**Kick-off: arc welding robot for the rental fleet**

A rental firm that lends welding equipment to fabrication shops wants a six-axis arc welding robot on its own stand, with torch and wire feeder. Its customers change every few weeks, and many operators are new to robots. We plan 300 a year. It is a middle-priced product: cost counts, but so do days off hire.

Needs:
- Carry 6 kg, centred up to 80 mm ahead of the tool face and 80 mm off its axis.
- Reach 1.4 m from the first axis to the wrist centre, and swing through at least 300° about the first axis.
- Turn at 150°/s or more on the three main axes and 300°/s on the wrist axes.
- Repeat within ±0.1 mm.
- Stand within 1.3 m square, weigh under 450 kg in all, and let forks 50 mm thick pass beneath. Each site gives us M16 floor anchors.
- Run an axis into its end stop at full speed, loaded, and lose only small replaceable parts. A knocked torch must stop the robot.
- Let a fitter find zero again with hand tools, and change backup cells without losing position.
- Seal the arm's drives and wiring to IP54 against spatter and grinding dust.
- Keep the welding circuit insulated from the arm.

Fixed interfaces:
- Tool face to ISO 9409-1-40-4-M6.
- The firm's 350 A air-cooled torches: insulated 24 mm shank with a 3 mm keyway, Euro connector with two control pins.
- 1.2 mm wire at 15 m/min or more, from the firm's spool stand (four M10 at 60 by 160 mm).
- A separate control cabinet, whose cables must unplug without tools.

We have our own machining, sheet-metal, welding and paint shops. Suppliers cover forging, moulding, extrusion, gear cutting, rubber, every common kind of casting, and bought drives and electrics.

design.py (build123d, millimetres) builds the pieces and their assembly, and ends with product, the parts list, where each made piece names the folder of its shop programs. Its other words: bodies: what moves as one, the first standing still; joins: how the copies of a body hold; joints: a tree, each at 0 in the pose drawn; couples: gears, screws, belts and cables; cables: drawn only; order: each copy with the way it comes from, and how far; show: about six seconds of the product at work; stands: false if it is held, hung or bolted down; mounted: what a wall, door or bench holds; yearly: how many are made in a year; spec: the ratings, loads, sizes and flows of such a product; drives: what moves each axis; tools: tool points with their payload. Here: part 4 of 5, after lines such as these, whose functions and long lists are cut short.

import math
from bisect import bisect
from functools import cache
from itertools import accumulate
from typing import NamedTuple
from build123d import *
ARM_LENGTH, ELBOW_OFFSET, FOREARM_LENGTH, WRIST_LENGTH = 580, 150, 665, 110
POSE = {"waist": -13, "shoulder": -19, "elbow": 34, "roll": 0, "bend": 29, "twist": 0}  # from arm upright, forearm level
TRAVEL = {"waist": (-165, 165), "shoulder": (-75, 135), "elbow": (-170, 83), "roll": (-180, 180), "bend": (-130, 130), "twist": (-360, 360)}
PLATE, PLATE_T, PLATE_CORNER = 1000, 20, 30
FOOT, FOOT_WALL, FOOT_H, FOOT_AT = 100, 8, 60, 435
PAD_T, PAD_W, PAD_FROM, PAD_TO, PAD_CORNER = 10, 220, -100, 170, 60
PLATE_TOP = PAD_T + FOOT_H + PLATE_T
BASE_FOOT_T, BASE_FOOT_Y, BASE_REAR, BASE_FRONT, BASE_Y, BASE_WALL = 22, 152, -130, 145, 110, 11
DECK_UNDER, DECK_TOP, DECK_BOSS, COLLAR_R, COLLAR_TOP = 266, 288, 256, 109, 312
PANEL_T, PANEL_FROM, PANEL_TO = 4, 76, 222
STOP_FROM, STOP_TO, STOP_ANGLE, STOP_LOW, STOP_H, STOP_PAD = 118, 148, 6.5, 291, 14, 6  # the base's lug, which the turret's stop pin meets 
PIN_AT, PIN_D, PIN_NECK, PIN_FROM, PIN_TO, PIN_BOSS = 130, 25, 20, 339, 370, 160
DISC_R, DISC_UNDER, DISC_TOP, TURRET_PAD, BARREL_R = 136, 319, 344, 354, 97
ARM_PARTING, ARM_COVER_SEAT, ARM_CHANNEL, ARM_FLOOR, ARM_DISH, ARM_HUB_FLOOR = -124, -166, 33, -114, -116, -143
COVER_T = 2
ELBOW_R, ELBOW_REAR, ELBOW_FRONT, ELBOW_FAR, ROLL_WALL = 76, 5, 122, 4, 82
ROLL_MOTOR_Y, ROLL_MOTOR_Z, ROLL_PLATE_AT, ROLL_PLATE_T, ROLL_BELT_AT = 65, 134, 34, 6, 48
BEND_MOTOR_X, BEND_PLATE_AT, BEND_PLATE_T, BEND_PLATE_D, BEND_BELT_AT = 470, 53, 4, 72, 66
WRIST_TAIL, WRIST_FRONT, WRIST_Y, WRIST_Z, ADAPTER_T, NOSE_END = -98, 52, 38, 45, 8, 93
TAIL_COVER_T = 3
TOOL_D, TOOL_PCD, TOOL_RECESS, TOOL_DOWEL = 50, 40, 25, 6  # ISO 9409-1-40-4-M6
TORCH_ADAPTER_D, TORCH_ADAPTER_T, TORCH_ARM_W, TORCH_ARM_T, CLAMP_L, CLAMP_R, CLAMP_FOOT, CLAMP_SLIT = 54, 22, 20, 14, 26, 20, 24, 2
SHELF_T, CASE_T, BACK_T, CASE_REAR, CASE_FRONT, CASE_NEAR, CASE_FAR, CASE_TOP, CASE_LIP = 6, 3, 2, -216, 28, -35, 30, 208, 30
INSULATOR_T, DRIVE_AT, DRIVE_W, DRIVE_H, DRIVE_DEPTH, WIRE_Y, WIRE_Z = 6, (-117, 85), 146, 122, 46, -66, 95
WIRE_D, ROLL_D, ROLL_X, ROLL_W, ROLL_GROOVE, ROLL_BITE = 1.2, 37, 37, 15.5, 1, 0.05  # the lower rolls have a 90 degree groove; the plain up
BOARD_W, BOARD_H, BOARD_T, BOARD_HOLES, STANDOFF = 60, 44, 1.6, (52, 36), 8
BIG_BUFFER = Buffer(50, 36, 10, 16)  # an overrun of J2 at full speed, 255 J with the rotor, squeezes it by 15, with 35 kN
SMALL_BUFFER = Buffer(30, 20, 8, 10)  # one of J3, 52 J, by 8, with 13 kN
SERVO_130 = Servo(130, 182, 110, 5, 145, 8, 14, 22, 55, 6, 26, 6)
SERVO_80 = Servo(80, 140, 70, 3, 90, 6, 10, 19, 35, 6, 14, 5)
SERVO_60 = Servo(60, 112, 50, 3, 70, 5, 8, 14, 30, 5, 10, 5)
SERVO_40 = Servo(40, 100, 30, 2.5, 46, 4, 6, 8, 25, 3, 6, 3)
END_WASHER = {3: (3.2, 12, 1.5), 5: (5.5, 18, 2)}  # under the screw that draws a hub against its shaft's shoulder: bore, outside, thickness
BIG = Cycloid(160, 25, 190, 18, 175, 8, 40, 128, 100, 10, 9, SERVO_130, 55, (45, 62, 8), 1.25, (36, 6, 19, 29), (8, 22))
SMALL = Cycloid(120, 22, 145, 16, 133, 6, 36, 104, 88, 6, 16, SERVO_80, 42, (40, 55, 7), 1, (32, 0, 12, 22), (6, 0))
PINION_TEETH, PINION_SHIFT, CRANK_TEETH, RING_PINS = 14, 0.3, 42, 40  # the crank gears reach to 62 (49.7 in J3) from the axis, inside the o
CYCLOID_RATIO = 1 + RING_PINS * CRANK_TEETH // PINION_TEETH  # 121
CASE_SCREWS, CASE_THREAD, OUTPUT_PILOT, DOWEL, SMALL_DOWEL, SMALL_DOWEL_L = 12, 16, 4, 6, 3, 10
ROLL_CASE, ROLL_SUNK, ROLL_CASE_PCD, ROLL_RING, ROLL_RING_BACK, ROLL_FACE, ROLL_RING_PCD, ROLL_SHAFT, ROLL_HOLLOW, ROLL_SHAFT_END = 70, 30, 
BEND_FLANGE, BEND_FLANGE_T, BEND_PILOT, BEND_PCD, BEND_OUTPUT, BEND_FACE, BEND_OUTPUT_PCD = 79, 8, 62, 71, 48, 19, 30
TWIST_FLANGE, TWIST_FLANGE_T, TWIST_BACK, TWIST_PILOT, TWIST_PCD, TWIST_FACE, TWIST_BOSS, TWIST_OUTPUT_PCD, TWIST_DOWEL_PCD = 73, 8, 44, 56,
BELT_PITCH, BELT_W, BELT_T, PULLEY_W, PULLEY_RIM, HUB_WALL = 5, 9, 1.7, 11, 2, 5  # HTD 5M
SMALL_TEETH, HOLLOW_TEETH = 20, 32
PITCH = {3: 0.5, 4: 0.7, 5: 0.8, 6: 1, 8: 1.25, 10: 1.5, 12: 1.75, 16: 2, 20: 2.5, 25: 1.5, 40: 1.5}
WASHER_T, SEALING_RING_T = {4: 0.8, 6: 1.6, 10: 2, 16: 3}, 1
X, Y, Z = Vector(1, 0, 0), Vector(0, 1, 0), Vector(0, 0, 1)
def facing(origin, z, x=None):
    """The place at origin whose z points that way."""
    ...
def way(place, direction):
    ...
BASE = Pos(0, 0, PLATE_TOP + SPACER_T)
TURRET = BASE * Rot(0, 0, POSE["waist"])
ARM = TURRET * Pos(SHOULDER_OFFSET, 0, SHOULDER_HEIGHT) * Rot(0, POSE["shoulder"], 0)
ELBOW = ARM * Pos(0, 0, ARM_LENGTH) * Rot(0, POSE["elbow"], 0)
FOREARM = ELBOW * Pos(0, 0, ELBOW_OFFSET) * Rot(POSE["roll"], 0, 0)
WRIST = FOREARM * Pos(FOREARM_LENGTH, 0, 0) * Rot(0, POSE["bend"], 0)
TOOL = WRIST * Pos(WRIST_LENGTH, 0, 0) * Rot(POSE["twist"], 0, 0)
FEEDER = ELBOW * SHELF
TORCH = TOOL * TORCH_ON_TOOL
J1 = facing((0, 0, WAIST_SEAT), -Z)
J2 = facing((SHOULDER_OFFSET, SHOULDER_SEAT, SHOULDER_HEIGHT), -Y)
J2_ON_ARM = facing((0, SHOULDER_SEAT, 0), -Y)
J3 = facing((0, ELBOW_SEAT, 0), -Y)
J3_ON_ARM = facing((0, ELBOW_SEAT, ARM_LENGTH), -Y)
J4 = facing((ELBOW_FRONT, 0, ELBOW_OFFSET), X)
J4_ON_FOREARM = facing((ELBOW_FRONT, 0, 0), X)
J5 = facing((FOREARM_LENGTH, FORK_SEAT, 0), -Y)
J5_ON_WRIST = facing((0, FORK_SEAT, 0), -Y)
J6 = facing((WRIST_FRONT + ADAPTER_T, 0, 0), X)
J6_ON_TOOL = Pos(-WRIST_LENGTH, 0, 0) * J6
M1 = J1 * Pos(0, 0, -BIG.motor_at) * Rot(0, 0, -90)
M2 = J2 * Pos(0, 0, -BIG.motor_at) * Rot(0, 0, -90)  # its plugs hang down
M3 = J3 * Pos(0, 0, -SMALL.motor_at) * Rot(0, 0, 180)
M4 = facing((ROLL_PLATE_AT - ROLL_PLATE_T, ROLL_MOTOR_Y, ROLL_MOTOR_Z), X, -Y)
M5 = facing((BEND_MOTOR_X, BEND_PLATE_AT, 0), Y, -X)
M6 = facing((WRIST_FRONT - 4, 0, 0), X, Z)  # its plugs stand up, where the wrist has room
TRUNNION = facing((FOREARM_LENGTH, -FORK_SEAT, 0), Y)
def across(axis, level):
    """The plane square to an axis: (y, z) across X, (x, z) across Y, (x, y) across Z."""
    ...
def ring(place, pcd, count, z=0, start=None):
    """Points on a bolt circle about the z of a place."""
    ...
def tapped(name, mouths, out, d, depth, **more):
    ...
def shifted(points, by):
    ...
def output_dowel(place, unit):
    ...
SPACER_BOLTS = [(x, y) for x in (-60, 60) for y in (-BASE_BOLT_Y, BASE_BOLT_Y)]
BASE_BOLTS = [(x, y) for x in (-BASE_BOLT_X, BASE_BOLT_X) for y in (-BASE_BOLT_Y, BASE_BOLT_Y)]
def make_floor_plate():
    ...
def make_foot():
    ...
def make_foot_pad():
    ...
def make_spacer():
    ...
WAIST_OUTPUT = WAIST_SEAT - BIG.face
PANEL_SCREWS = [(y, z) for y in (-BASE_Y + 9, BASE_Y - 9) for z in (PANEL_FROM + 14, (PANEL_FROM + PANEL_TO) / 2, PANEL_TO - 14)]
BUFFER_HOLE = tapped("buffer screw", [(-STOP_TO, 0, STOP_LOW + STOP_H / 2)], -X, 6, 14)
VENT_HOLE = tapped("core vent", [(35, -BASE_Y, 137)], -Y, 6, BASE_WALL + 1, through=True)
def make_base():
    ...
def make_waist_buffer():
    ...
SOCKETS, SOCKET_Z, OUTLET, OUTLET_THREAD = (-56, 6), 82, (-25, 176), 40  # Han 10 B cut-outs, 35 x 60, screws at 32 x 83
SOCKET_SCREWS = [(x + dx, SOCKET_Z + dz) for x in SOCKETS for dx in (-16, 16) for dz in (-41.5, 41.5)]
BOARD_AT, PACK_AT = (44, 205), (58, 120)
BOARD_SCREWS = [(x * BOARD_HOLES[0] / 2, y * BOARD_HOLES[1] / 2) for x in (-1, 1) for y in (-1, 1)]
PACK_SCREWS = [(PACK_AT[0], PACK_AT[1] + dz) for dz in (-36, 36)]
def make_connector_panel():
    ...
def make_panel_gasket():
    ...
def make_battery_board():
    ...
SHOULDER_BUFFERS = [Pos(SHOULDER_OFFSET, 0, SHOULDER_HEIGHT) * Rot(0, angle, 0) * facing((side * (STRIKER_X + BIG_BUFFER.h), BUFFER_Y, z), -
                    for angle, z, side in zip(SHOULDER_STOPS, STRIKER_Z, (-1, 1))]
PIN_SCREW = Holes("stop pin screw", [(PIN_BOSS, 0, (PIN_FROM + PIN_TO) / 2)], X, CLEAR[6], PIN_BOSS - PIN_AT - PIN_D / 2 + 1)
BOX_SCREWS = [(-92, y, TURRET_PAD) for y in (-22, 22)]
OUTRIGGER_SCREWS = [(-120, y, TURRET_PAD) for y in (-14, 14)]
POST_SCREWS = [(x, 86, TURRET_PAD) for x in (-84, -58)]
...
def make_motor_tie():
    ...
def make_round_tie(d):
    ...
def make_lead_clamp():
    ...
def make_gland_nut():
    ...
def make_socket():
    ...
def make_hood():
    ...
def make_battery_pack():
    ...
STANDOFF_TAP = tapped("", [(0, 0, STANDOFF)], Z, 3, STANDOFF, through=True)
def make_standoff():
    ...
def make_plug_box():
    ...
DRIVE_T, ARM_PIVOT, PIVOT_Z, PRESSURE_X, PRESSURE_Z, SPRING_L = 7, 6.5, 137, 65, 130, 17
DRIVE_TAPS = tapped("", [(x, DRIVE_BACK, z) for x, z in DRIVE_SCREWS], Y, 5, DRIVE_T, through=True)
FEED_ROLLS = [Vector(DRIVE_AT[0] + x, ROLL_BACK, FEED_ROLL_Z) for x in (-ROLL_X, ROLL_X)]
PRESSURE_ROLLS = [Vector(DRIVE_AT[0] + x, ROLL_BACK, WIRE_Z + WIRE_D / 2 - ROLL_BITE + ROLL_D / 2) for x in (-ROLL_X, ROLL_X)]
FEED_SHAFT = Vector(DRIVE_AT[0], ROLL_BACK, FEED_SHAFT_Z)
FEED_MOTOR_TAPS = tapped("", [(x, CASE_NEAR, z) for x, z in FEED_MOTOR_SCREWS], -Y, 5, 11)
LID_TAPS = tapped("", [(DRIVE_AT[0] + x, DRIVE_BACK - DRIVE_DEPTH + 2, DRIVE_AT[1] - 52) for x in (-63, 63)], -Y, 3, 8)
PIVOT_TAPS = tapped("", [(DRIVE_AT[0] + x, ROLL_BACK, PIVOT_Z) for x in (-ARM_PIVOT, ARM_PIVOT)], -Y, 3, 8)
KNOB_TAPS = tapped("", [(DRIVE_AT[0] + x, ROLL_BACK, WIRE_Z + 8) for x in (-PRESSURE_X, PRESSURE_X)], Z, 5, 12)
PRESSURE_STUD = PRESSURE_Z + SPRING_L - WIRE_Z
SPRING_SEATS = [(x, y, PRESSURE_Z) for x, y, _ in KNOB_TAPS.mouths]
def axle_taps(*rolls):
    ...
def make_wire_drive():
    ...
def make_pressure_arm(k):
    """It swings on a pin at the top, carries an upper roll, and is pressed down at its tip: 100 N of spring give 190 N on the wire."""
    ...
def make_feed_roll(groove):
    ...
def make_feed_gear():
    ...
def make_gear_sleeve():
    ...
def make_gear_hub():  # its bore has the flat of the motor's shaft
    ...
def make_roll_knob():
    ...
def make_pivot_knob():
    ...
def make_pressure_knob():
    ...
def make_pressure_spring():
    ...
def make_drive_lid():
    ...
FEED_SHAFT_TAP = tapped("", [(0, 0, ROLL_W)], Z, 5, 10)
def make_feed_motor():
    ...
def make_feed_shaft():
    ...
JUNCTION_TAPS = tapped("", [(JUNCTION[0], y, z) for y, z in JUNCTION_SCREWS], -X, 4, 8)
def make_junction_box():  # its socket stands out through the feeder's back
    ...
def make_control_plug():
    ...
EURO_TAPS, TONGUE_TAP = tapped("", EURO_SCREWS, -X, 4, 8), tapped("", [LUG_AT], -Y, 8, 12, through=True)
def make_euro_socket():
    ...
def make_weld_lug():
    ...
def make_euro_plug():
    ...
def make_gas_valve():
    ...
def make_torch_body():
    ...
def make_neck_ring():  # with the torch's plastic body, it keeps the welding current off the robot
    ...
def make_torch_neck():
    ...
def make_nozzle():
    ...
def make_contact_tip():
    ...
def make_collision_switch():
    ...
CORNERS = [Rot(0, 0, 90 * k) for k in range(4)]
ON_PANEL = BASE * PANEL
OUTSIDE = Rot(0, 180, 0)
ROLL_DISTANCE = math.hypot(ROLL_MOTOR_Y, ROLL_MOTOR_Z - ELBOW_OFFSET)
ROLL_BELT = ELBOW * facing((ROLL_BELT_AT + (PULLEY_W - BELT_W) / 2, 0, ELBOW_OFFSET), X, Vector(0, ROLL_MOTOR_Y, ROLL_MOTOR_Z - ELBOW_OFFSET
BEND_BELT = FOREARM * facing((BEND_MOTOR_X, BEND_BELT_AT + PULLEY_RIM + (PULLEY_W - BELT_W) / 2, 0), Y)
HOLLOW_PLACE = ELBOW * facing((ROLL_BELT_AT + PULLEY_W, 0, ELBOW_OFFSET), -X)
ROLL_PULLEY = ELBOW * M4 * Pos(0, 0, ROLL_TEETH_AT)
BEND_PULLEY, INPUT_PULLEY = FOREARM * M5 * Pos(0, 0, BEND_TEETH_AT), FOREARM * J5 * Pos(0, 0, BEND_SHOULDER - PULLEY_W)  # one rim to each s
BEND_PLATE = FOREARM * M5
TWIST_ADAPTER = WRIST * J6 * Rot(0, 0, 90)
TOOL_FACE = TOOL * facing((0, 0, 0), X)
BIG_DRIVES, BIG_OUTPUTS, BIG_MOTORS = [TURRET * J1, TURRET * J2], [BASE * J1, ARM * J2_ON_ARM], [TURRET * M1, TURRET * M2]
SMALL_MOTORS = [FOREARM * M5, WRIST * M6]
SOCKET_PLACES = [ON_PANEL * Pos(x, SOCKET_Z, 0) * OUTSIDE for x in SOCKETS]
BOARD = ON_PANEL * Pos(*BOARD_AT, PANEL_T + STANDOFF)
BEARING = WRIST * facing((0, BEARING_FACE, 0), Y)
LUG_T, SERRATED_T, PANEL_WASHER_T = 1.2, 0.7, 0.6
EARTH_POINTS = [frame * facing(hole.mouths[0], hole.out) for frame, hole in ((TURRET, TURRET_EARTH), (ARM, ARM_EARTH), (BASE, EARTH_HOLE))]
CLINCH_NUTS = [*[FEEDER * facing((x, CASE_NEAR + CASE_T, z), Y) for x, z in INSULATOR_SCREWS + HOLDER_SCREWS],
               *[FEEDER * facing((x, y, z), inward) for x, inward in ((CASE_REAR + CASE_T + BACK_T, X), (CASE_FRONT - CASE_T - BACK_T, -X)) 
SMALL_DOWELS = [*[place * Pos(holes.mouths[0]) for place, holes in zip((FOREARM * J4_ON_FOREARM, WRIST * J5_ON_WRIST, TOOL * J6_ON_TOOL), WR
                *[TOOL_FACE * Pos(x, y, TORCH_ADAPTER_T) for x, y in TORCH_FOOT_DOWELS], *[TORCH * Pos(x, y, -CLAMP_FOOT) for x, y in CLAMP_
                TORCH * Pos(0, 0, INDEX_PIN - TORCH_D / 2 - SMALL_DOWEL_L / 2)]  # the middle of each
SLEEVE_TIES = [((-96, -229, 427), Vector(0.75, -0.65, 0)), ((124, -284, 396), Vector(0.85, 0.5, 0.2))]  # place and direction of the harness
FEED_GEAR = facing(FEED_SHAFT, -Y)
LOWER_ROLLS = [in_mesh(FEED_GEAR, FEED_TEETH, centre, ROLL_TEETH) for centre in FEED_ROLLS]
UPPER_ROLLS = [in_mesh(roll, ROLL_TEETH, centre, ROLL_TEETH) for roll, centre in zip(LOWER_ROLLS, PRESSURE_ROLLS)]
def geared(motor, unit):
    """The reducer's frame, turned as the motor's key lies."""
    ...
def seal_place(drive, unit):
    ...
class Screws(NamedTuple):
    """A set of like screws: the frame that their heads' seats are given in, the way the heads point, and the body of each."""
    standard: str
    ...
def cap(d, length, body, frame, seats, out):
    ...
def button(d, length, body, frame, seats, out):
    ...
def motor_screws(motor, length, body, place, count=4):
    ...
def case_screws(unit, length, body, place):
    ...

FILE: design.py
def output_screws(unit, length, body, place, web):
    return cap(unit.output_screw, length, body, place, ring(ORIGIN, unit.output_pcd, unit.output_count, unit.face + web), Z)


def pinion_screw(unit, length, body, motor):
    return cap(unit.motor.tap, length, body, geared(motor, unit), [(0, 0, unit.pinion[3] + SEALING_RING_T)], Z)


def end_screw(motor, length, body, place, face, out=Z):
    """In the end of a shaft, on the washer that lies on a keyed hub's face."""
    return button(motor.tap, length, body, place, [face * Z + END_WASHER[motor.tap][2] * out], out)


def grease_plug(hole, length, body, frame):
    return cap(hole.d, length, body, frame, shifted(hole.mouths, hole.out * SEALING_RING_T), hole.out)


def cover_screws(cover, length):
    return cap(3, length, "forearm", FOREARM, shifted(cover.screws, cover.out * cover.grip), cover.out)


# Screws in the joints, on the motors and in the pulleys are class 12.9 and set with thread locker; on aluminium those of the joints have captive hardened washers.
SCREWS = {
    "Spacer bolt": Screws("ISO4017", 16, 45, "base", ORIGIN, [(x, y, PLATE_TOP - PLATE_T) for x, y in SPACER_BOLTS], -Z),
    "Base bolt": Screws("ISO4017", 16, 45, "base", BASE, [(x, y, BASE_FOOT_T + WASHER_T[16]) for x, y in BASE_BOLTS], Z),
    "Turret earth screw": cap(6, 12, "turret", EARTH_POINTS[0], [(0, 0, LUG_T + SERRATED_T)], Z),
    "Arm earth screw": cap(6, 10, "arm", EARTH_POINTS[1], [(0, 0, LUG_T + SERRATED_T)], Z),
    "Base earth screw": cap(6, 12, "base", EARTH_POINTS[2], [(0, 0, LUG_T + SERRATED_T)], Z),
    "Vent plug": cap(6, 10, "base", BASE, VENT_HOLE.mouths, -Y),
    "Buffer screw": button(6, 20, "base", BASE, shifted(BUFFER_HOLE.mouths, -X * (STOP_PAD + WASHER_T[6])), -X),
    "Panel screw": cap(5, 12, "base", ON_PANEL, [(x, y, -PANEL_WASHER_T) for x, y in PANEL_SCREWS], -Z),
    "Socket screw": cap(4, 8, "base", ON_PANEL, [(x, y, -4) for x, y in SOCKET_SCREWS], -Z),
    "Standoff screw": button(3, 8, "base", ON_PANEL, [(BOARD_AT[0] + x, BOARD_AT[1] + y, 0) for x, y in BOARD_SCREWS], -Z),
    "Board screw": button(3, 5, "base", BOARD, [(x, y, BOARD_T) for x, y in BOARD_SCREWS], Z),
    "Battery screw": button(3, 6, "base", ON_PANEL, [(x, y, PANEL_T + 2) for x, y in PACK_SCREWS], Z),
    "J1 output screw": output_screws(BIG, 35, "base", BASE * J1, WAIST_OUTPUT - DECK_BOSS),
    "J1 case screw": case_screws(BIG, 30, "turret", TURRET * J1),
    "J1 motor screw": motor_screws(SERVO_130, 25, "turret", TURRET * M1),
    "J1 pinion screw": pinion_screw(BIG, 40, "waist rotor", TURRET * M1),
    "J1 grease plug": grease_plug(J1_PLUGS, 10, "turret", TURRET),
    "J1 drain plug": grease_plug(outlet_tap(BIG), 10, "base", BASE * J1),
    "Stop pin screw": cap(6, 30, "turret", TURRET, PIN_SCREW.mouths, X),
    "J2 output screw": output_screws(BIG, 30, "arm", ARM * J2_ON_ARM, ARM_WEBS["J2"] + WASHER_T[10]),
    "J2 case screw": case_screws(BIG, 30, "turret", TURRET * J2),
    "J2 motor screw": motor_screws(SERVO_130, 25, "turret", TURRET * M2),
    "J2 pinion screw": pinion_screw(BIG, 40, "shoulder rotor", TURRET * M2),
    "J2 grease plug": grease_plug(J2_PLUGS, 10, "turret", TURRET),
    "J2 drain plug": grease_plug(outlet_tap(BIG), 10, "arm", ARM * J2_ON_ARM),
    "Plug box screw": cap(6, 12, "turret", TURRET, shifted(BOX_SCREWS, Z * 4), Z),
    "Outrigger screw": cap(6, 16, "turret", TURRET, shifted(OUTRIGGER_SCREWS, Z * OUTRIGGER_T), Z),
    "Post screw": cap(6, 16, "turret", TURRET, shifted(POST_SCREWS, Z * POST_T), Z),
    "Arm cover screw": button(5, 10, "arm", ARM, shifted(ARM_COVER_SCREWS, -Y * COVER_T), -Y),
    "J3 output screw": output_screws(SMALL, 25, "arm", ARM * J3_ON_ARM, ARM_WEBS["J3"] + WASHER_T[6]),
    "J3 case screw": case_screws(SMALL, 30, "elbow", ELBOW * J3),
    "J3 motor screw": motor_screws(SERVO_80, 20, "elbow", ELBOW * M3),
    "J3 pinion screw": pinion_screw(SMALL, 40, "elbow rotor", ELBOW * M3),
    "J3 grease plug": grease_plug(J3_PLUGS, 8, "elbow", ELBOW),
    "J3 drain plug": grease_plug(outlet_tap(SMALL), 8, "arm", ARM * J3_ON_ARM),
    "Guard screw": cap(5, 12, "elbow", ELBOW, shifted(GUARD_SCREWS, Y * GUARD_T), Y),
    "J4 case screw": cap(4, 20, "elbow", ELBOW * J4, ring(ORIGIN, ROLL_CASE_PCD, 8, ROLL_WALL - ELBOW_FRONT - WASHER_T[4]), -Z),
    "J4 pulley screw": cap(3, 30, "roll input", HOLLOW_PLACE, HOLLOW_HOLES.mouths, Z),
    "J4 motor screw": motor_screws(SERVO_60, 14, "elbow", ELBOW * M4),
    "J4 end screw": end_screw(SERVO_60, 12, "roll rotor", ROLL_PULLEY, PULLEY_W),
    "J4 plate screw": cap(5, 14, "elbow", ELBOW, shifted(ROLL_PLATE_SCREWS, -X * ROLL_PLATE_T), -X),
    "Elbow cover screw": cap(4, 12, "elbow", ELBOW, shifted(ELBOW_COVER_SCREWS, -X * (ELBOW_COVER_RIM - 1)), -X),
    "Connector screw": cap(4, 10, "elbow", ELBOW, shifted(ELBOW_COVER_OUTSIDE[-1].mouths, -X * CONNECTOR_T), -X),
    "Harness clamp screw": cap(6, 70, "elbow", ELBOW, shifted(GRIP_TAPS.mouths, -X * (GRIP_H + GRIP_PLATE)), -X),
    "J4 output screw": cap(4, 30, "forearm", FOREARM * J4_ON_FOREARM, ROLL_RING_HOLES.mouths, -Z),
    "J5 case screw": cap(4, 16, "forearm", FOREARM * J5, ring(ORIGIN, BEND_PCD, 6, -BEND_FLANGE_T), -Z),
    "J5 output screw": cap(4, 16, "wrist", WRIST * J5_ON_WRIST, ring(ORIGIN, BEND_OUTPUT_PCD, 6, BEND_FACE + WRIST_WEB + WASHER_T[4]), Z),
    "J5 motor screw": motor_screws(SERVO_40, 10, "forearm", FOREARM * M5, 2),
    "J5 end screw": end_screw(SERVO_40, 8, "bend rotor", BEND_PULLEY, PULLEY_W),
    "J5 input screw": end_screw(SERVO_40, 8, "bend input", INPUT_PULLEY, -PULLEY_RIM, -Z),
    "J5 plate screw": cap(4, 10, "forearm", FOREARM, shifted(BEND_PLATE_SCREWS, Y * BEND_PLATE_T), Y),
    "Trunnion screw": cap(4, 12, "forearm", FOREARM * TRUNNION, TRUNNION_HOLES.mouths, -Z),
    "Belt cover screw": cover_screws(BELT_COVER, 20),
    "Lead cover screw": cover_screws(LEAD_COVER, 12),
    "Hatch screw": cover_screws(HATCH_COVER, 20),
    "J6 motor screw": motor_screws(SERVO_40, 12, "wrist", WRIST * M6, 2),
    "J6 end screw": end_screw(SERVO_40, 10, "twist rotor", TWIST_ADAPTER, GENERATOR_FACE),
    "J6 case screw": cap(3, 30, "wrist", WRIST * J6, ring(ORIGIN, TWIST_PCD, 8, TWIST_FLANGE_T + NOSE_GRIP), Z),
    "Tail screw": button(3, 8, "wrist", WRIST, shifted(TAIL_SCREWS, -X * TAIL_COVER_T), -X),
    "J6 output screw": cap(4, 12, "flange", TOOL_FACE, TOOL_HOLES[2].mouths, Z),
    "Tool screw": cap(6, 25, "flange", TOOL_FACE, TORCH_ADAPTER_HOLES[0].mouths, Z),
    "Torch arm screw": cap(6, 22, "flange", TOOL, [(TORCH_FOOT_TO, 0, z) for z in TORCH_FOOT_SCREWS], X),
    "Clamp foot screw": cap(5, 20, "flange", TORCH, [(x, 0, -CLAMP_FOOT - TORCH_ARM_T) for x in CLAMP_SCREWS], -Z),
    "Pinch screw": cap(4, 20, "flange", TORCH, CLAMP_HOLES[2].mouths, -Y),
    "Switch screw": cap(3, 22, "flange", TOOL, [(TORCH_ADAPTER_T - 16, 0, z) for z in SWITCH_SCREWS], -X),
    "Shelf screw": cap(6, 16, "elbow", FEEDER, [(x, y, SHELF_T) for x, y in SHELF_SCREWS], Z),
    "Case screw": cap(5, 8, "elbow", FEEDER, [(x, y, SHELF_T + CASE_T) for x, y in CASE_SCREWS_AT], Z),
    "Valve screw": cap(4, 8, "elbow", FEEDER, [(x, y, SHELF_T + 3) for x, y in VALVE_SCREWS], Z),
    "Insulator screw": button(4, 12, "elbow", FEEDER, [(x, DRIVE_BACK, z) for x, z in INSULATOR_SCREWS], -Y),
    "Wire drive screw": cap(5, 12, "elbow", FEEDER, [(x, CASE_NEAR, z) for x, z in DRIVE_SCREWS], Y),
    "Feed motor screw": button(5, 16, "elbow", FEEDER, shifted(FEED_MOTOR_TAPS.mouths, -INSULATOR_T * Y), -Y),
    "Junction screw": button(4, 10, "elbow", FEEDER, shifted(JUNCTION_TAPS.mouths, -CASE_T * X), -X),
    "Euro screw": cap(4, 30, "elbow", FEEDER, EURO_HOLES.mouths, -X),

    "Terminal cover screw": cap(3, 20, "elbow", FEEDER, shifted(SHROUD_TAPS.mouths, (SHROUD_FACE - HOLDER_TO) * X), X),
    "Holder screw": cap(4, 60, "elbow", FEEDER, shifted(HOLDER_HOLES.mouths, -HOLDER_DEPTH * Y), -Y),
    "Lug screw": Screws("ISO4017", 8, 16, "elbow", FEEDER, shifted([LUG_AT], -LUG_PALM * Y), -Y),
    "Lid screw": button(3, 8, "elbow", FEEDER, shifted(LID_TAPS.mouths, -2 * Y), -Y),
    "Back rear screw": button(4, 8, "elbow", FEEDER, [(CASE_REAR, y, z) for y, z in BACK_SCREWS], -X),
    "Back front screw": button(4, 8, "elbow", FEEDER, [(CASE_FRONT, y, z) for y, z in BACK_SCREWS], X),
}


def copies(piece, places):
    return [place * piece for place in places]


def screws(name):
    return copies(make_screw(*SCREWS[name][:3]), SCREWS[name].places())


def under(thickness, *names):
    """The places of the washers or sealing rings under these screws."""
    return [place * Pos(0, 0, -thickness) for name in names for place in SCREWS[name].places()]


if __name__ == "__main__":
    assembly = Compound(children=[
        Pos(0, 0, PLATE_TOP - PLATE_T) * make_floor_plate(),  # Floor plate-1
        *copies(make_foot(), [corner * Pos(FOOT_AT, FOOT_AT, PAD_T) for corner in CORNERS]),  # Foot
        *copies(make_foot_pad(), [corner * Pos(FOOT_AT, FOOT_AT, 0) * Rot(0, 0, 45) for corner in CORNERS]),  # Foot pad
        Pos(0, 0, PLATE_TOP) * make_spacer(),  # Spacer-1
        BASE * make_base(),  # Base-1
        *copies(make_washer(17, 30, WASHER_T[16]), [BASE * Pos(x, y, BASE_FOOT_T) for x, y in BASE_BOLTS]),  # Base washer
        *copies(make_washer(6.4, 12, LUG_T), EARTH_POINTS),  # Earth lug
        *copies(make_washer(6.4, 11, SERRATED_T), [point * Pos(0, 0, LUG_T) for point in EARTH_POINTS]),  # Lock washer
        BASE * Pos(0, 0, STOP_LOW) * Rot(0, 0, 180) * make_waist_buffer(),  # Waist buffer-1
        ON_PANEL * make_connector_panel(),  # Connector panel-1
        ON_PANEL * Pos(0, 0, PANEL_T) * make_panel_gasket(),  # Panel gasket-1
        *copies(make_washer(5.3, 10, PANEL_WASHER_T), under(PANEL_WASHER_T, "Panel screw")),  # Panel washer
        SOCKET_PLACES[0] * make_socket(),  # Socket-1
        SOCKET_PLACES[1] * make_socket(),  # Signal socket-1
        SOCKET_PLACES[0] * make_hood(),  # Hood-1
        SOCKET_PLACES[1] * make_hood(),  # Signal hood-1
        ON_PANEL * Pos(*OUTLET, 0) * OUTSIDE * make_gland(OUTLET_THREAD, 14, 33),  # Conduit gland-1
        ON_PANEL * Pos(*OUTLET, PANEL_T) * make_gland_nut(),  # Gland nut-1
        *copies(make_standoff(), [BOARD * Pos(x, y, -STANDOFF) for x, y in BOARD_SCREWS]),  # Standoff
        BOARD * make_battery_board(),  # Battery board-1
        ON_PANEL * Pos(*PACK_AT, PANEL_T) * make_battery_pack(),  # Battery pack-1
        TURRET * make_turret(),  # Turret-1
        *copies(make_cycloid_case(BIG), BIG_DRIVES),  # Big reducer case
        *copies(make_cycloid_output(BIG), BIG_OUTPUTS),  # Big reducer output
        *copies(make_cycloid_input(BIG), [geared(motor, BIG) for motor in BIG_MOTORS]),  # Big reducer input
        *copies(make_o_ring(BIG), [drive * Pos(0, 0, O_RING_AT) for drive in BIG_DRIVES]),  # Big O ring
        *copies(make_lip_seal(BIG), [seal_place(drive, BIG) for drive in BIG_DRIVES]),  # Big lip seal
        *copies(make_big_pinion(), [geared(motor, BIG) for motor in BIG_MOTORS]),  # Big pinion
        *copies(make_washer(6.2, 10, SEALING_RING_T), under(SEALING_RING_T, "J1 pinion screw", "J2 pinion screw")),  # Big pinion washer
        *copies(make_stator(SERVO_130), BIG_MOTORS),  # Big motor stator
        *copies(make_rotor(SERVO_130), BIG_MOTORS),  # Big motor rotor
        *copies(make_brake(SERVO_130), BIG_MOTORS),  # Big motor brake
        *copies(make_encoder(SERVO_130), BIG_MOTORS),  # Big motor encoder
        *copies(make_dowel(DOWEL, 14), [place * Pos(output_dowel(Pos(0, 0, -7), unit)[0]) for place, unit in zip([*BIG_OUTPUTS, ARM * J3_ON_ARM], (BIG, BIG, SMALL))] + [TOOL_FACE * Pos(0, TOOL_PCD / 2, -6)]),  # Dowel
        *copies(make_dowel(SMALL_DOWEL, SMALL_DOWEL_L), [place * Pos(0, 0, -SMALL_DOWEL_L / 2) for place in SMALL_DOWELS]),  # Small dowel
        TURRET * Pos(PIN_AT, 0, 0) * make_stop_pin(),  # Stop pin-1
        TURRET * SHOULDER_BUFFERS[0] * make_buffer(BIG_BUFFER),  # Shoulder buffer-1
        TURRET * SHOULDER_BUFFERS[1] * make_buffer(BIG_BUFFER),  # Front buffer-1
        *copies(make_buffer(SMALL_BUFFER), [ARM * seat for seat in ELBOW_BUFFERS]),  # Elbow buffer
        *copies(make_washer(8.2, 12, SEALING_RING_T), under(SEALING_RING_T, "J1 grease plug", "J1 drain plug", "J2 grease plug", "J2 drain plug")),  # Big sealing ring
        *copies(make_washer(6.2, 10, SEALING_RING_T), under(SEALING_RING_T, "J3 grease plug", "J3 drain plug")),  # J3 sealing ring
        TURRET * make_plug_box(),  # Plug box-1
        TURRET * make_cable_post(),  # Cable post-1
        TURRET * Pos(0, 0, POST_TIE[2]) * make_post_tie(),  # Post tie-1
        TURRET * facing((POST_REACH + 62, 0, 0), X) * make_slot_tie(),  # Slot tie-1
        TURRET * Pos(0, 0, TURRET_PAD) * make_outrigger(),  # Outrigger-1
        ARM * make_lower_arm(),  # Lower arm-1
        *copies(make_washer(10.5, 20, WASHER_T[10]), under(WASHER_T[10], "J2 output screw")),  # J2 washer
        *copies(make_washer(6.4, 12, WASHER_T[6]), under(WASHER_T[6], "J3 output screw")),  # J3 washer
        *copies(make_washer(4.3, 9, WASHER_T[4]), under(WASHER_T[4], "J4 case screw", "J5 output screw")),  # Wrist washer
        *copies(make_washer(6.4, 12, WASHER_T[6]), under(WASHER_T[6], "Buffer screw")),  # Buffer washer
        ARM * across(Y, ARM_COVER_SEAT).location * make_arm_cover(),  # Arm cover-1
        *copies(make_cable_tie(), [ARM * Pos(0, 0, z) for z in TIES]),  # Cable tie
        *copies(make_harness_tie(), [ARM * Pos(0, 0, z) for z in HARNESS_TIES]),  # Harness tie
        *copies(make_round_tie(HARNESS_D + 0.6), [TURRET * facing(point, along.normalized(), along.cross(Z)) for point, along in SLEEVE_TIES]),  # Sleeve tie
        ELBOW * make_elbow_housing(),  # Elbow housing-1
        ELBOW * make_elbow_cover(),  # Elbow cover-1
        ELBOW * facing((CONNECTOR_SEAT, *ELBOW_GLAND), -X) * make_bulkhead(),  # Elbow connector-1
        ELBOW * facing((CONNECTOR_SEAT, *ELBOW_GLAND), -X) * make_elbow_plug(),  # Elbow plug-1
        ELBOW * facing((CONNECTOR_SEAT, GRIP_Y, HARNESS_GRIP.Z), -X) * make_harness_clamp(),  # Harness clamp-1
        ELBOW * make_spatter_guard(),  # Spatter guard-1
        ELBOW * J3 * make_cycloid_case(SMALL),  # J3 reducer case-1
        ARM * J3_ON_ARM * make_cycloid_output(SMALL),  # J3 reducer output-1
        geared(ELBOW * M3, SMALL) * make_cycloid_input(SMALL),  # J3 reducer input-1
        ELBOW * J3 * Pos(0, 0, O_RING_AT) * make_o_ring(SMALL),  # J3 O ring-1
        seal_place(ELBOW * J3, SMALL) * make_lip_seal(SMALL),  # J3 lip seal-1
        geared(ELBOW * M3, SMALL) * make_small_pinion(),  # Small pinion-1
        *copies(make_washer(5.2, 9, SEALING_RING_T), under(SEALING_RING_T, "J3 pinion screw")),  # Small pinion washer
        ELBOW * M3 * make_stator(SERVO_80),  # J3 motor stator-1
        ELBOW * M3 * make_rotor(SERVO_80),  # J3 motor rotor-1
        ELBOW * M3 * make_brake(SERVO_80),  # J3 motor brake-1
        ELBOW * M3 * make_encoder(SERVO_80),  # J3 motor encoder-1
        ELBOW * J4 * make_roll_case(),  # J4 reducer case-1
        FOREARM * J4_ON_FOREARM * make_roll_output(),  # J4 reducer output-1
        ELBOW * J4 * make_roll_input(),  # J4 reducer input-1
        HOLLOW_PLACE * make_hollow_pulley(),  # Hollow pulley-1
        ROLL_PULLEY * make_roll_pulley(),  # Roll pulley-1
        ROLL_BELT * make_belt(ROLL_DISTANCE, (HOLLOW_TEETH, SMALL_TEETH)),  # J4 belt-1
        ELBOW * across(X, ROLL_PLATE_AT - ROLL_PLATE_T).location * make_roll_motor_plate(),  # Roll motor plate-1
        ELBOW * M4 * make_stator(SERVO_60),  # J4 motor stator-1
        ELBOW * M4 * make_rotor(SERVO_60),  # J4 motor rotor-1
        ELBOW * M4 * make_brake(SERVO_60),  # J4 motor brake-1
        ELBOW * M4 * make_encoder(SERVO_60),  # J4 motor encoder-1
        FOREARM * J4_ON_FOREARM * Pos(0, 0, ROLL_FACE) * make_guide_tube(),  # Guide tube-1
        FOREARM * J4_ON_FOREARM * Pos(0, 0, ROLL_FACE) * make_lead_clamp(),  # Lead clamp-1
        FOREARM * make_forearm(),  # Forearm-1
        FOREARM * make_belt_cover(),  # Belt cover-1
        FOREARM * make_lead_cover(),  # Lead cover-1
        FOREARM * make_motor_hatch(),  # Motor hatch-1
        BEND_PLATE * make_bend_motor_plate(),  # Bend motor plate-1
        *copies(make_stator(SERVO_40), SMALL_MOTORS),  # Wrist motor stator
        *copies(make_rotor(SERVO_40), SMALL_MOTORS),  # Wrist motor rotor
        *copies(make_brake(SERVO_40), SMALL_MOTORS),  # Wrist motor brake
        *copies(make_encoder(SERVO_40), SMALL_MOTORS),  # Wrist motor encoder
        WRIST * facing((TWIST_TIE, 0, 0), X, Z) * make_motor_tie(),  # Motor tie-1
        BEND_PULLEY * make_bend_pulley(),  # Bend pulley-1
        INPUT_PULLEY * make_input_pulley(),  # Input pulley-1
        *copies(make_washer(*END_WASHER[5]), under(END_WASHER[5][2], "J4 end screw")),  # J4 end washer
        *copies(make_washer(*END_WASHER[3]), under(END_WASHER[3][2], "J5 end screw", "J5 input screw", "J6 end screw")),  # End washer
        BEND_BELT * make_belt(FOREARM_LENGTH - BEND_MOTOR_X, (SMALL_TEETH, SMALL_TEETH)),  # J5 belt-1
        FOREARM * J5 * make_bend_case(),  # J5 reducer case-1
        WRIST * J5_ON_WRIST * make_bend_output(),  # J5 reducer output-1
        FOREARM * J5 * make_bend_input(),  # J5 reducer input-1
        FOREARM * TRUNNION * make_trunnion(),  # Trunnion-1
        BEARING * make_bearing_ring(False),  # Bearing inner ring-1
        BEARING * make_bearing_ring(True),  # Bearing outer ring-1
        WRIST * make_wrist_body(),  # Wrist body-1
        WRIST * across(X, WRIST_TAIL - TAIL_COVER_T).location * make_tail_cover(),  # Tail cover-1
        TWIST_ADAPTER * make_twist_adapter(),  # Twist adapter-1
        WRIST * J6 * Pos(0, 0, TWIST_FLANGE_T) * make_wrist_nose(),  # Wrist nose-1
        WRIST * J6 * make_twist_case(),  # J6 reducer case-1
        TOOL * J6_ON_TOOL * make_twist_output(),  # J6 reducer output-1
        TWIST_ADAPTER * make_twist_input(),  # J6 reducer input-1
        TOOL_FACE * make_tool_flange(),  # Tool flange-1
        TOOL_FACE * make_torch_adapter(),  # Torch adapter-1
        TOOL * make_torch_arm(),  # Torch arm-1
        TOOL * make_collision_switch(),  # Collision switch-1
        TORCH * make_torch_clamp(),  # Torch clamp-1
        TORCH * make_torch_body(),  # Torch body-1
        TORCH * facing((-62, 0, 0), X) * Rot(0, 0, 180) * make_round_tie(30),  # Handle tie-1
        TORCH * make_neck_ring(),  # Neck ring-1
        TORCH * make_torch_neck(),  # Torch neck-1
        TORCH * make_nozzle(),  # Gas nozzle-1
        TORCH * make_contact_tip(),  # Contact tip-1
        FEEDER * make_feeder_shelf(),  # Feeder shelf-1
        FEEDER * make_feeder_case(),  # Feeder case-1
        *copies(make_clinch_nut(), CLINCH_NUTS),  # Clinch nut
        FEEDER * make_junction_box(),  # Junction box-1
        FEEDER * make_control_plug(),  # Control plug-1
        FEEDER * Pos(*WELD_LEAD, SHELF_T) * make_gland(WELD_GLAND_TAP.d, 10, WELD_CABLE_D),  # Weld gland-1
        *copies(make_blanking_plug(), [FEEDER * Pos(x, y, CASE_TOP - CASE_T) for x, y in CASE_SCREWS_AT]),  # Blanking plug
        *copies(make_grommet(CASE_GROMMET, CASE_T), [FEEDER * facing((CASE_REAR + CASE_T, *REAR_LEAD), -X), *[FEEDER * Pos(x, y, CASE_TOP - CASE_T) for x, y in TOP_LEADS]]),  # Case grommet
        FEEDER * make_feeder_back(),  # Feeder back-1
        FEEDER * across(Y, CASE_NEAR).location * make_insulator(),  # Insulator-1
        FEEDER * make_wire_drive(),  # Wire drive-1
        FEEDER * make_pressure_arm(0),  # Rear pressure arm-1
        FEEDER * make_pressure_arm(1),  # Front pressure arm-1
        *copies(make_feed_roll(ROLL_GROOVE), [FEEDER * place for place in LOWER_ROLLS]),  # Feed roll
        *copies(make_feed_roll(0), [FEEDER * place for place in UPPER_ROLLS]),  # Pressure roll
        FEEDER * FEED_GEAR * make_feed_gear(),  # Feed gear-1
        FEEDER * FEED_GEAR * make_gear_sleeve(),  # Gear sleeve-1
        FEEDER * FEED_GEAR * make_gear_hub(),  # Gear hub-1
        *copies(make_roll_knob(), [FEEDER * facing(point, -Y) for point in axle_taps(*FEED_ROLLS, *PRESSURE_ROLLS, FEED_SHAFT).mouths]),  # Roll knob
        *copies(make_pivot_knob(), [FEEDER * facing(point, -Y) for point in PIVOT_TAPS.mouths]),  # Pivot knob
        *copies(make_pressure_spring(), [FEEDER * Pos(point) for point in SPRING_SEATS]),  # Pressure spring
        *copies(make_pressure_knob(), [FEEDER * Pos(x, y, z + SPRING_L) for x, y, z in SPRING_SEATS]),  # Pressure knob
        FEEDER * make_drive_lid(),  # Drive lid-1
        FEEDER * make_feed_motor(),  # Feed motor-1
        FEEDER * FEED_GEAR * make_feed_shaft(),  # Feed motor shaft-1
        FEEDER * make_socket_holder(),  # Socket holder-1
        FEEDER * make_euro_socket(),  # Euro socket-1
        FEEDER * make_weld_lug(),  # Weld lug-1
        FEEDER * make_terminal_cover(),  # Terminal cover-1
        FEEDER * make_euro_plug(),  # Euro plug-1
        FEEDER * Pos(*VALVE_AT, SHELF_T) * make_gas_valve(),  # Gas valve-1
        *screws("Spacer bolt"),  # Spacer bolt
        *screws("Base bolt"),  # Base bolt
        *screws("Turret earth screw"),  # Turret earth screw
        *screws("Arm earth screw"),  # Arm earth screw
        *screws("Base earth screw"),  # Base earth screw
        *screws("Vent plug"),  # Vent plug
        *screws("Buffer screw"),  # Buffer screw
        *screws("Panel screw"),  # Panel screw
        *screws("Socket screw"),  # Socket screw
        *screws("Standoff screw"),  # Standoff screw
        *screws("Board screw"),  # Board screw
        *screws("Battery screw"),  # Battery screw
        *screws("J1 output screw"),  # J1 output screw
        *screws("J1 case screw"),  # J1 case screw
        *screws("J1 motor screw"),  # J1 motor screw
        *screws("J1 pinion screw"),  # J1 pinion screw
        *screws("J1 grease plug"),  # J1 grease plug
        *screws("J1 drain plug"),  # J1 drain plug
        *screws("Stop pin screw"),  # Stop pin screw
        *screws("J2 output screw"),  # J2 output screw
        *screws("J2 case screw"),  # J2 case screw
        *screws("J2 motor screw"),  # J2 motor screw
        *screws("J2 pinion screw"),  # J2 pinion screw
        *screws("J2 grease plug"),  # J2 grease plug
        *screws("J2 drain plug"),  # J2 drain plug
        *screws("Plug box screw"),  # Plug box screw
        *screws("Outrigger screw"),  # Outrigger screw
        *screws("Post screw"),  # Post screw
        *screws("Arm cover screw"),  # Arm cover screw
        *screws("J3 output screw"),  # J3 output screw
        *screws("J3 case screw"),  # J3 case screw
        *screws("J3 motor screw"),  # J3 motor screw
        *screws("J3 pinion screw"),  # J3 pinion screw
        *screws("J3 grease plug"),  # J3 grease plug
        *screws("J3 drain plug"),  # J3 drain plug
        *screws("Guard screw"),  # Guard screw
        *screws("J4 case screw"),  # J4 case screw
        *screws("J4 pulley screw"),  # J4 pulley screw
        *screws("J4 motor screw"),  # J4 motor screw
        *screws("J4 end screw"),  # J4 end screw
        *screws("J4 plate screw"),  # J4 plate screw
        *screws("Elbow cover screw"),  # Elbow cover screw
        *screws("Connector screw"),  # Connector screw
        *screws("Harness clamp screw"),  # Harness clamp screw
        *screws("J4 output screw"),  # J4 output screw
        *screws("J5 case screw"),  # J5 case screw
        *screws("J5 output screw"),  # J5 output screw
        *screws("J5 motor screw"),  # J5 motor screw
        *screws("J5 end screw"),  # J5 end screw
        *screws("J5 input screw"),  # J5 input screw
        *screws("J5 plate screw"),  # J5 plate screw
        *screws("Trunnion screw"),  # Trunnion screw
        *screws("Belt cover screw"),  # Belt cover screw
        *screws("Lead cover screw"),  # Lead cover screw
        *screws("Hatch screw"),  # Hatch screw
        *screws("J6 motor screw"),  # J6 motor screw
        *screws("J6 end screw"),  # J6 end screw
        *screws("J6 case screw"),  # J6 case screw
        *screws("Tail screw"),  # Tail screw
        *screws("J6 output screw"),  # J6 output screw
        *screws("Tool screw"),  # Tool screw
        *screws("Torch arm screw"),  # Torch arm screw
        *screws("Clamp foot screw"),  # Clamp foot screw
        *screws("Pinch screw"),  # Pinch screw
        *screws("Switch screw"),  # Switch screw
        *screws("Shelf screw"),  # Shelf screw
        *screws("Case screw"),  # Case screw
        *screws("Valve screw"),  # Valve screw
        *screws("Insulator screw"),  # Insulator screw
        *screws("Wire drive screw"),  # Wire drive screw
        *screws("Feed motor screw"),  # Feed motor screw
        *screws("Junction screw"),  # Junction screw
        *screws("Euro screw"),  # Euro screw
        *screws("Terminal cover screw"),  # Terminal cover screw
        *screws("Holder screw"),  # Holder screw
        *screws("Lug screw"),  # Lug screw
        *screws("Lid screw"),  # Lid screw
        *screws("Back rear screw"),  # Back rear screw
        *screws("Back front screw"),  # Back front screw
    ])


# ================================================================ the product
ORANGE, BLACK = "#e23c12 paint", "#15171a paint"
IRON, DUCTILE, CAST_ALU, ALU, STEEL, STRONG_STEEL, SHEET = "cast iron", "ductile iron", "aluminium A356", "aluminium 6061-T6", "mild steel S235", "structural steel S355", "steel DC01"
MADE = {
    "Floor plate": (STEEL, "#26272a paint"), "Foot": (STEEL, "#26272a paint"), "Foot pad": (STEEL, "#26272a paint"), "Spacer": (STEEL, "#3d3026 blackened steel"),
    "Base": (IRON, BLACK), "Connector panel": (STEEL, "grey paint"), "Battery board": ("FR4", "green plastic"),
    "Turret": (DUCTILE, ORANGE), "Cable post": (STRONG_STEEL, BLACK), "Outrigger": (STEEL, ORANGE), "Big pinion": ("case-hardening steel 16MnCr5", "steel"),
    "Lower arm": (CAST_ALU, ORANGE), "Arm cover": (SHEET, ORANGE),
    "Elbow housing": (CAST_ALU, ORANGE), "Elbow cover": (CAST_ALU, ORANGE), "Spatter guard": (STRONG_STEEL, BLACK), "Small pinion": ("case-hardening steel 16MnCr5", "steel"),
    "Hollow pulley": (ALU, "aluminium"), "Roll pulley": (ALU, "aluminium"), "Roll motor plate": (STEEL, "zinc steel"), "Guide tube": ("acetal (POM)", "white plastic"),
    "Forearm": (CAST_ALU, ORANGE), "Belt cover": (CAST_ALU, ORANGE), "Lead cover": (CAST_ALU, ORANGE), "Motor hatch": (CAST_ALU, BLACK),
    "Bend motor plate": (STEEL, "zinc steel"), "Bend pulley": (ALU, "aluminium"), "Trunnion": ("steel C45", "blackened steel"),
    "Wrist body": (CAST_ALU, ORANGE), "Tail cover": ("aluminium 5052-H32", ORANGE), "Twist adapter": (ALU, ORANGE), "Wrist nose": (ALU, ORANGE), "Tool flange": ("steel C45", "blackened steel"),
    "Torch adapter": (ALU, "aluminium"), "Torch arm": (ALU, "aluminium"), "Torch clamp": (ALU, "aluminium"),
    "Feeder shelf": (STEEL, BLACK), "Feeder case": (SHEET, BLACK), "Feeder back": (SHEET, BLACK), "Insulator": ("phenolic laminate", "#a8892a plastic"),
    "Socket holder": ("phenolic laminate", "#3b2d16 plastic"), "Waist buffer": ("rubber NBR", "black rubber"), "Panel gasket": ("foam", "black rubber"),
    "Input pulley": (ALU, "aluminium"), "Stop pin": (STRONG_STEEL, "blackened steel"), "Terminal cover": ("PA12", "black plastic"),
}


def threads(*features):
    return [{"male": False, "d": f.d, "pitch": PITCH[f.d], "from": Vector(mouth), "to": Vector(mouth) - f.out * f.depth} for f in features for mouth in f.mouths]


def stud(d, length):
    return [{"male": True, "d": d, "pitch": PITCH[d], "from": [0, 0, 0], "to": [0, 0, -length]}]


def bought(name, finish, material, grams, **more):
    return {"bought": name, "finish": finish, "material": material, "grams": grams, **more}


def servo(prefix, name, motor, grams):
    """A motor in its four parts."""
    name = f"AC servo motor {name}, with keyed and tapped shaft, shaft seal, thermal protector, 24 V holding brake and 17-bit multi-turn encoder"
    return {f"{prefix} stator": bought(name, BLACK, "steel", round(0.6 * grams)), f"{prefix} rotor": bought(name, "steel", "steel", round(0.2 * grams), threads=threads(shaft_tap(motor))),
            f"{prefix} brake": bought(name, BLACK, "steel", round(0.15 * grams)), f"{prefix} encoder": bought(name, "black plastic", "aluminium", round(0.05 * grams))}


def reducer(prefix, name, finishes, grams, **taps):
    """A reducer in its three parts."""
    return {f"{prefix} {part}": bought(name, finish, "steel", weight, **({"threads": threads(*taps[part])} if part in taps else {}))
            for part, finish, weight in zip(("case", "output", "input"), (*finishes, "steel"), grams)}


def buffer(size, finish, grams):
    return bought(f"stop buffer {size.d}x{size.h}, polyurethane 90 Shore A on a steel plate with M{size.stud} stud", finish, "polyurethane", grams, threads=stud(size.stud, size.stud_l))


PAINTED_OVER = ("J2 output", "J2 case", "J3 output", "J3 case", "J6 case", "Elbow cover", "Belt cover", "Lead cover", "Tail")  # these screws get the top coat with the arm
BRIGHT = ("J4 output screw", "Vent plug", "Lug screw")
WIRE_DRIVE, FEED_MOTOR = "four-roll wire drive, insulating: plate and two sprung pressure arms of glass-filled polyamide with steel axles, and clear lid", "wire feed gear motor 24 V 100 W, 4 N m at 150 rpm, with thermal protector"
EURO, TORCH_SET = "Euro central connector for MIG torches, with two insulated control pins", "robot MIG torch 350 A, air-cooled, with insulating body and two control cores"
DRIVE_GEAR = "insulated drive gear module 1, 39 teeth: hardened rim, moulded sleeve, hub with bore 10 and flat"
CONTROL_BOX = "terminal box with keyed 10-pole socket and plug"
POWER_PLUG = "heavy-duty connector Han 10 B with three Han CD modules, 9 poles 40 A, 12 poles 10 A and earth, coded, latching, hood with cable gland"
SIGNAL_PLUG = "heavy-duty connector Han 10 B with Han 42 DD insert, 42 poles 10 A and earth, coded, latching, hood with cable gland"
ELBOW_PLUG = "square-flange circular connector, 48 contacts 10 A, keyed, with flange gasket and an angled plug on each side"
CYCLOID = f"{CYCLOID_RATIO}:1 ({PINION_TEETH} to {CRANK_TEETH} teeth, {RING_PINS} pins), with angular-contact main bearings"
BOUGHT = {
    **servo("Big motor", "1.5 kW 220 V, 6 N m, to 3600 rpm, 130 flange", SERVO_130, 9000), **servo("J3 motor", "750 W 220 V, 2.4 N m, to 5000 rpm, 80 flange", SERVO_80, 3400),
    **servo("J4 motor", "200 W 220 V, 0.64 N m, to 5000 rpm, 60 flange", SERVO_60, 1400), **servo("Wrist motor", "100 W 220 V, 0.32 N m, to 5000 rpm, 40 flange", SERVO_40, 700),
    **reducer("Big reducer", f"two-stage cycloidal reducer, 600 N m, {CYCLOID}", (ORANGE, "steel"), (3900, 5150, 250), output=[cycloid_taps(BIG), outlet_tap(BIG)]),
    **reducer("J3 reducer", f"two-stage cycloidal reducer, 245 N m, {CYCLOID}", (ORANGE, "steel"), (1800, 2700, 200), output=[cycloid_taps(SMALL), outlet_tap(SMALL)]),

    **reducer("J4 reducer", "hollow strain wave reducer size 20, 50:1, sealed, with crossed roller bearing", ("steel", ORANGE), (650, 500, 250), case=[ROLL_CASE_TAPS], input=[ROLL_SHAFT_TAPS]),
    **reducer("J5 reducer", "strain wave reducer size 17, 80:1, sealed, with keyed input shaft and crossed roller bearing", ("steel", "steel"), (380, 230, 70), output=[BEND_OUTPUT_TAPS], input=[BEND_SHAFT_TAP]),
    **reducer("J6 reducer", "strain wave reducer size 14, 50:1, with keyed wave generator and sealed crossed roller bearing", (ORANGE, "steel"), (290, 180, 50), output=[TWIST_OUTPUT_TAPS]),
    "Big O ring": {"bought": f"ORING {BIG.pilot - 2 * O_RING_GROOVE:g}x{O_RING_CORD}"}, "J3 O ring": {"bought": f"ORING {SMALL.pilot - 2 * O_RING_GROOVE:g}x{O_RING_CORD}"},
    "Big lip seal": bought("radial shaft seal 45x62x8 NBR", "black rubber", "rubber NBR", 20), "J3 lip seal": bought("radial shaft seal 40x55x7 NBR", "black rubber", "rubber NBR", 14),
    # The rings under the pinions' screws keep the grease out of the bores.
    "Big pinion washer": bought("copper ring DIN 7603 A 6x10x1", "copper", "copper", 0.4), "Small pinion washer": bought("copper ring DIN 7603 A 5x9x1", "copper", "copper", 0.4),
    "Big sealing ring": bought("copper ring DIN 7603 A 8x12x1", "copper", "copper", 0.5), "J3 sealing ring": bought("copper ring DIN 7603 A 6x10x1", "copper", "copper", 0.4),
    "J2 washer": {"bought": "ISO7089 M10", "finish": ORANGE}, "J3 washer": {"bought": "ISO7089 M6", "finish": ORANGE}, "Wrist washer": {"bought": "ISO7089 M4"}, "Buffer washer": {"bought": "ISO7089 M6"}, "Clinch nut": {"bought": "CLINCH M4"},
    "Earth lug": bought("ring cable lug 6 mm2 for M6", "copper", "copper", 0.9),
    "Lock washer": bought("toothed lock washer DIN 6798 A 6.4", "zinc steel", "steel", 0.35),
    "Panel washer": bought("toothed lock washer DIN 6798 A 5.3", "zinc steel", "steel", 0.27),  # they earth the panel through its paint
    "Bearing inner ring": bought("ball bearing 6807-2RS 35x47x7", "steel", "steel", 11), "Bearing outer ring": bought("ball bearing 6807-2RS 35x47x7", "steel", "steel", 18),
    "J4 belt": bought("timing belt HTD 265-5M-9", "black rubber", "rubber CR", 10), "J5 belt": bought("timing belt HTD 490-5M-9", "black rubber", "rubber CR", 18),
    "Base washer": {"bought": "ISO7089 M16", "finish": "blackened steel"}, "Dowel": {"bought": f"ISO2338 {DOWEL}x14"}, "Small dowel": {"bought": f"ISO2338 {SMALL_DOWEL}x{SMALL_DOWEL_L}"},
    "J4 end washer": bought("large washer ISO 7094 5.5x18x2", "zinc steel", "steel", 3.6), "End washer": bought("hardened washer 3.2x12x1.5", "blackened steel", "steel", 1.2),
    "Shoulder buffer": buffer(BIG_BUFFER, "#d99a2b plastic", 135), "Front buffer": buffer(BIG_BUFFER, "black plastic", 135), "Elbow buffer": buffer(SMALL_BUFFER, "#d99a2b plastic", 32),
    "Socket": bought(POWER_PLUG, "#a9aaa6 paint", "aluminium", 160), "Hood": bought(POWER_PLUG, "#a9aaa6 paint", "aluminium", 260),
    "Signal socket": bought(SIGNAL_PLUG, "#a9aaa6 paint", "aluminium", 160), "Signal hood": bought(SIGNAL_PLUG, "#a9aaa6 paint", "aluminium", 260),
    "Conduit gland": bought("conduit gland M40x1.5, with a seal for two cables", "grey plastic", "PA6", 35, threads=stud(OUTLET_THREAD, 14)),
    "Weld gland": bought("cable gland M25x1.5 with strain relief", "black plastic", "PA6", 16, threads=stud(WELD_GLAND_TAP.d, 10)),
    "Weld lug": bought("tubular cable lug 50 mm2 for M8, with shrink sleeve", "black plastic", "copper", 28),
    "Elbow connector": bought(ELBOW_PLUG, "#74767a paint", "aluminium", 80), "Elbow plug": bought(ELBOW_PLUG, "#74767a paint", "aluminium", 50),
    "Harness clamp": bought(f"pipe clamp DIN 3015-1 size 5 for {HARNESS_D}, elastomer, with steel cover plate", "black plastic", "TPU", 130),
    "Blanking plug": bought("rubber blanking plug for a 12 hole in 3 sheet", "black rubber", "rubber EPDM", 1),
    "Case grommet": bought("rubber grommet for an 18 hole in 3 sheet", "black rubber", "rubber EPDM", 2),
    "Lead clamp": bought("split rubber cable clamp bush 16, for four leads", "black rubber", "rubber NBR", 3),
    "Gland nut": bought("lock nut M40x1.5", "grey plastic", "PA6", 6, threads=threads(tapped("", [(0, 0, 6)], Z, OUTLET_THREAD, 6))),
    "Standoff": bought("hexagon spacer M3x8, tapped through", "brass", "brass", 1, threads=threads(STANDOFF_TAP)),
    "Battery pack": bought("encoder battery holder with two ER14505 primary cells, 3.6 V each, with PTC fuses", "black plastic", "ABS", 55),
    "Plug box": bought("harness terminal box IP65 with foot and glands", BLACK, "aluminium", 700),
    "Wire drive": bought(WIRE_DRIVE, "#8c8880 plastic", "PA6-GF30", 280, threads=threads(DRIVE_TAPS, axle_taps(*FEED_ROLLS), LID_TAPS, PIVOT_TAPS, KNOB_TAPS)), "Drive lid": bought(WIRE_DRIVE, "clear", "PC", 70),
    **{f"{side} pressure arm": bought(WIRE_DRIVE, "#8c8880 plastic", "PA6-GF30", 20, threads=threads(axle_taps(roll))) for side, roll in zip(("Rear", "Front"), PRESSURE_ROLLS)},
    "Feed roll": bought("geared feed roll 37 mm, hardened, V groove for 1.2 wire", "#77736e steel", "steel", 115), "Pressure roll": bought("geared pressure roll 37 mm, hardened, plain", "#77736e steel", "steel", 115),
    "Feed gear": bought(DRIVE_GEAR, "#77736e steel", "steel", 26), "Gear sleeve": bought(DRIVE_GEAR, "black plastic", "PA6-GF30", 2), "Gear hub": bought(DRIVE_GEAR, "#77736e steel", "steel", 21),
    "Junction box": bought(CONTROL_BOX, "grey plastic", "PC", 70, threads=threads(JUNCTION_TAPS)), "Control plug": bought(CONTROL_BOX, "black plastic", "PA6", 20),
    "Roll knob": bought("knurled knob screw M5x8", "white plastic", "PA6", 4, threads=stud(5, 8)), "Pivot knob": bought("knurled knob screw M3x6, tall", "white plastic", "PA6", 2, threads=stud(3, 6)),
    "Pressure knob": bought("roll pressure knob with M5 stud", "black plastic", "steel", 16, threads=stud(5, PRESSURE_STUD)),
    "Pressure spring": bought(f"compression spring 1.4 x 9, 24 free, 15 N/mm, {SPRING_L} fitted", "steel", "spring steel", 2),
    "Feed motor": bought(FEED_MOTOR, BLACK, "steel", 1400, threads=threads(FEED_MOTOR_TAPS)), "Feed motor shaft": bought(FEED_MOTOR, "steel", "steel", 70, threads=threads(FEED_SHAFT_TAP)),
    "Cable tie": bought("cable tie 4.8 x 120", "white plastic", "PA6", 1, flexible=True), "Post tie": bought("cable tie 4.8 x 160", "black plastic", "PA6", 1, flexible=True),
    "Harness tie": bought("cable tie 4.8 x 200", "#e23c12 plastic", "PA6", 1, flexible=True), "Motor tie": bought("cable tie 4.8 x 200, heat-stabilised", "black plastic", "PA6", 1, flexible=True),
    "Sleeve tie": bought("cable tie 4.8 x 160", "white plastic", "PA6", 1, flexible=True), "Handle tie": bought("cable tie 4.8 x 120", "white plastic", "PA6", 1, flexible=True),
    "Slot tie": bought("cable tie 4.8 x 120", "white plastic", "PA6", 1, flexible=True),
    "Euro socket": bought(EURO, "brass", "brass", 230, threads=threads(EURO_TAPS, TONGUE_TAP)), "Euro plug": bought(EURO, "black plastic", "PA6", 120),
    "Gas valve": bought("gas solenoid valve 24 V 5 W", "black plastic", "brass", 120),
    "Torch body": bought(TORCH_SET, "black plastic", "PA6-GF30", 450), "Neck ring": bought(TORCH_SET, "black plastic", "PPS-GF40", 3), "Torch neck": bought(TORCH_SET, "black plastic", "copper", 260),
    "Gas nozzle": bought(TORCH_SET, "#a58a6c brass", "copper", 60), "Contact tip": bought(TORCH_SET, "copper", "copper", 30),
    "Collision switch": bought("torch impact switch, trips on a knock: one potential-free contact, normally closed, 24 V, with two-core lead", "#5a6680 plastic", "PA6", 40),
    **{name: {"bought": f"{s.standard} M{s.d}x{s.length}", "finish": ORANGE if name.removesuffix(" screw") in PAINTED_OVER else "zinc steel" if name in BRIGHT else "blackened steel"} for name, s in SCREWS.items()},
}


def each(*names):
    """The copies of pieces: all of a set of screws, the one named, or the only one."""
    return [copy for name in names for copy in ([f"{name}-{k + 1}" for k in range(len(SCREWS[name].seats))] if name in SCREWS else [name if name.rpartition("-")[2].isdigit() else f"{name}-1"])]


def several(name, count, first=1):
    return [f"{name}-{first + k}" for k in range(count)]


def motor_parts(prefix, k=1, parts=("stator", "rotor", "brake", "encoder")):
    return [f"{prefix} {part}-{k}" for part in parts]


def motor_case(prefix, k=1):
    return motor_parts(prefix, k, ("stator", "brake", "encoder"))


def reducer_parts(prefix, k=1):
    return motor_parts(prefix, k, ("case", "output", "input"))


ROLLS = {"rear feed roll": "Feed roll-1", "front feed roll": "Feed roll-2", "rear pressure roll": "Pressure roll-1", "front pressure roll": "Pressure roll-2"}
LINKS = {
    "base": ["Base"],
    "turret": ["Turret", *several("Big reducer case", 2), *several("Big O ring", 2), *several("Big lip seal", 2), *motor_case("Big motor"), *motor_case("Big motor", 2), "Shoulder buffer", "Front buffer", "Plug box", "Cable post", "Outrigger",
               "Stop pin", "Post tie", "Slot tie", *several("Sleeve tie", 2), "Big sealing ring-1", "Big sealing ring-3", "Earth lug-1", "Lock washer-1"],
    "waist rotor": ["Big motor rotor-1", "Big pinion-1", "Big pinion washer-1", "Big reducer input-1"],
    "shoulder rotor": ["Big motor rotor-2", "Big pinion-2", "Big pinion washer-2", "Big reducer input-2"],
    "arm": ["Lower arm", "Arm cover", *several("Cable tie", len(TIES)), *several("Harness tie", 2), "Big reducer output-2", "J3 reducer output", "Dowel-2", "Dowel-3", *several("J2 washer", BIG.output_count),
            *several("J3 washer", SMALL.output_count), *several("Elbow buffer", 2), "Big sealing ring-4", "J3 sealing ring-2", "Earth lug-2", "Lock washer-2"],
    "elbow": ["Elbow housing", "Elbow cover", "Elbow connector", "Elbow plug", "Harness clamp", "J3 sealing ring-1", "Spatter guard", "J3 reducer case", "J3 O ring", "J3 lip seal", *motor_case("J3 motor"), "J4 reducer case", "J4 belt", "Roll motor plate",
              *several("Wrist washer", 8), *motor_case("J4 motor"), "Feeder shelf", "Feeder case", "Feeder back", "Junction box", "Control plug", *several("Case grommet", 3), *several("Blanking plug", 3), *several("Clinch nut", len(CLINCH_NUTS)),
              "Insulator", "Wire drive", "Rear pressure arm", "Front pressure arm", *several("Pivot knob", 2), *several("Pressure spring", 2), *several("Pressure knob", 2), *several("Roll knob", 4), "Drive lid", "Feed motor",
              "Socket holder", "Terminal cover", "Euro socket", "Euro plug", "Weld lug", "Weld gland", "Gas valve"],
    "feed shaft": ["Feed motor shaft", "Feed gear", "Gear sleeve", "Gear hub", "Roll knob-5"], **{body: [roll] for body, roll in ROLLS.items()},
    "elbow rotor": ["J3 motor rotor", "Small pinion", "Small pinion washer", "J3 reducer input"],
    "roll input": ["J4 reducer input", "Hollow pulley"],
    "roll rotor": ["J4 motor rotor", "Roll pulley", "J4 end washer"],
    "forearm": ["Forearm", "J4 reducer output", "Guide tube", "Lead clamp", "Belt cover", "Lead cover", "Motor hatch", "Bend motor plate", *motor_case("Wrist motor"), "J5 belt", "J5 reducer case", "Trunnion", "Bearing inner ring", "Small dowel-1"],
    "bend input": ["J5 reducer input", "Input pulley", "End washer-2"],
    "bend rotor": ["Wrist motor rotor-1", "Bend pulley", "End washer-1"],
    "wrist": ["Wrist body", "J5 reducer output", "Bearing outer ring", "Tail cover", "Twist adapter", "Wrist nose", "J6 reducer case", *motor_case("Wrist motor", 2), "Motor tie", "Small dowel-2", *several("Wrist washer", 6, 9)],
    "twist rotor": ["Wrist motor rotor-2", "J6 reducer input", "End washer-3"],
    "flange": ["Tool flange", "J6 reducer output", "Dowel-4", *several("Small dowel", 6, 3), "Torch adapter", "Torch arm", "Collision switch", "Torch clamp", "Torch body", "Handle tie", "Neck ring", "Torch neck", "Gas nozzle", "Contact tip"],
}


def hinge(name, on, moves, place, axis=Z):
    limits = {"range": [end - POSE[name] for end in TRAVEL[name]]} if name in TRAVEL else {}
    return {"name": name, "type": "hinge", "on": on, "moves": moves, "at": place.position, "axis": way(place, axis), **limits}


def geared_to(rotor, joint, ratio, prefix, k=1):
    return {"follows": rotor, "drive": joint, "ratio": ratio, "between": [f"{prefix} input-{k}", f"{prefix} output-{k}"], "unit": True}


def drive(joint, prefix, k, rated, peak, speed):
    return {"joint": joint, "by": motor_parts(prefix, k, ("stator", "rotor")), "rated": rated, "peak": peak, "speed": speed, "brake": True}
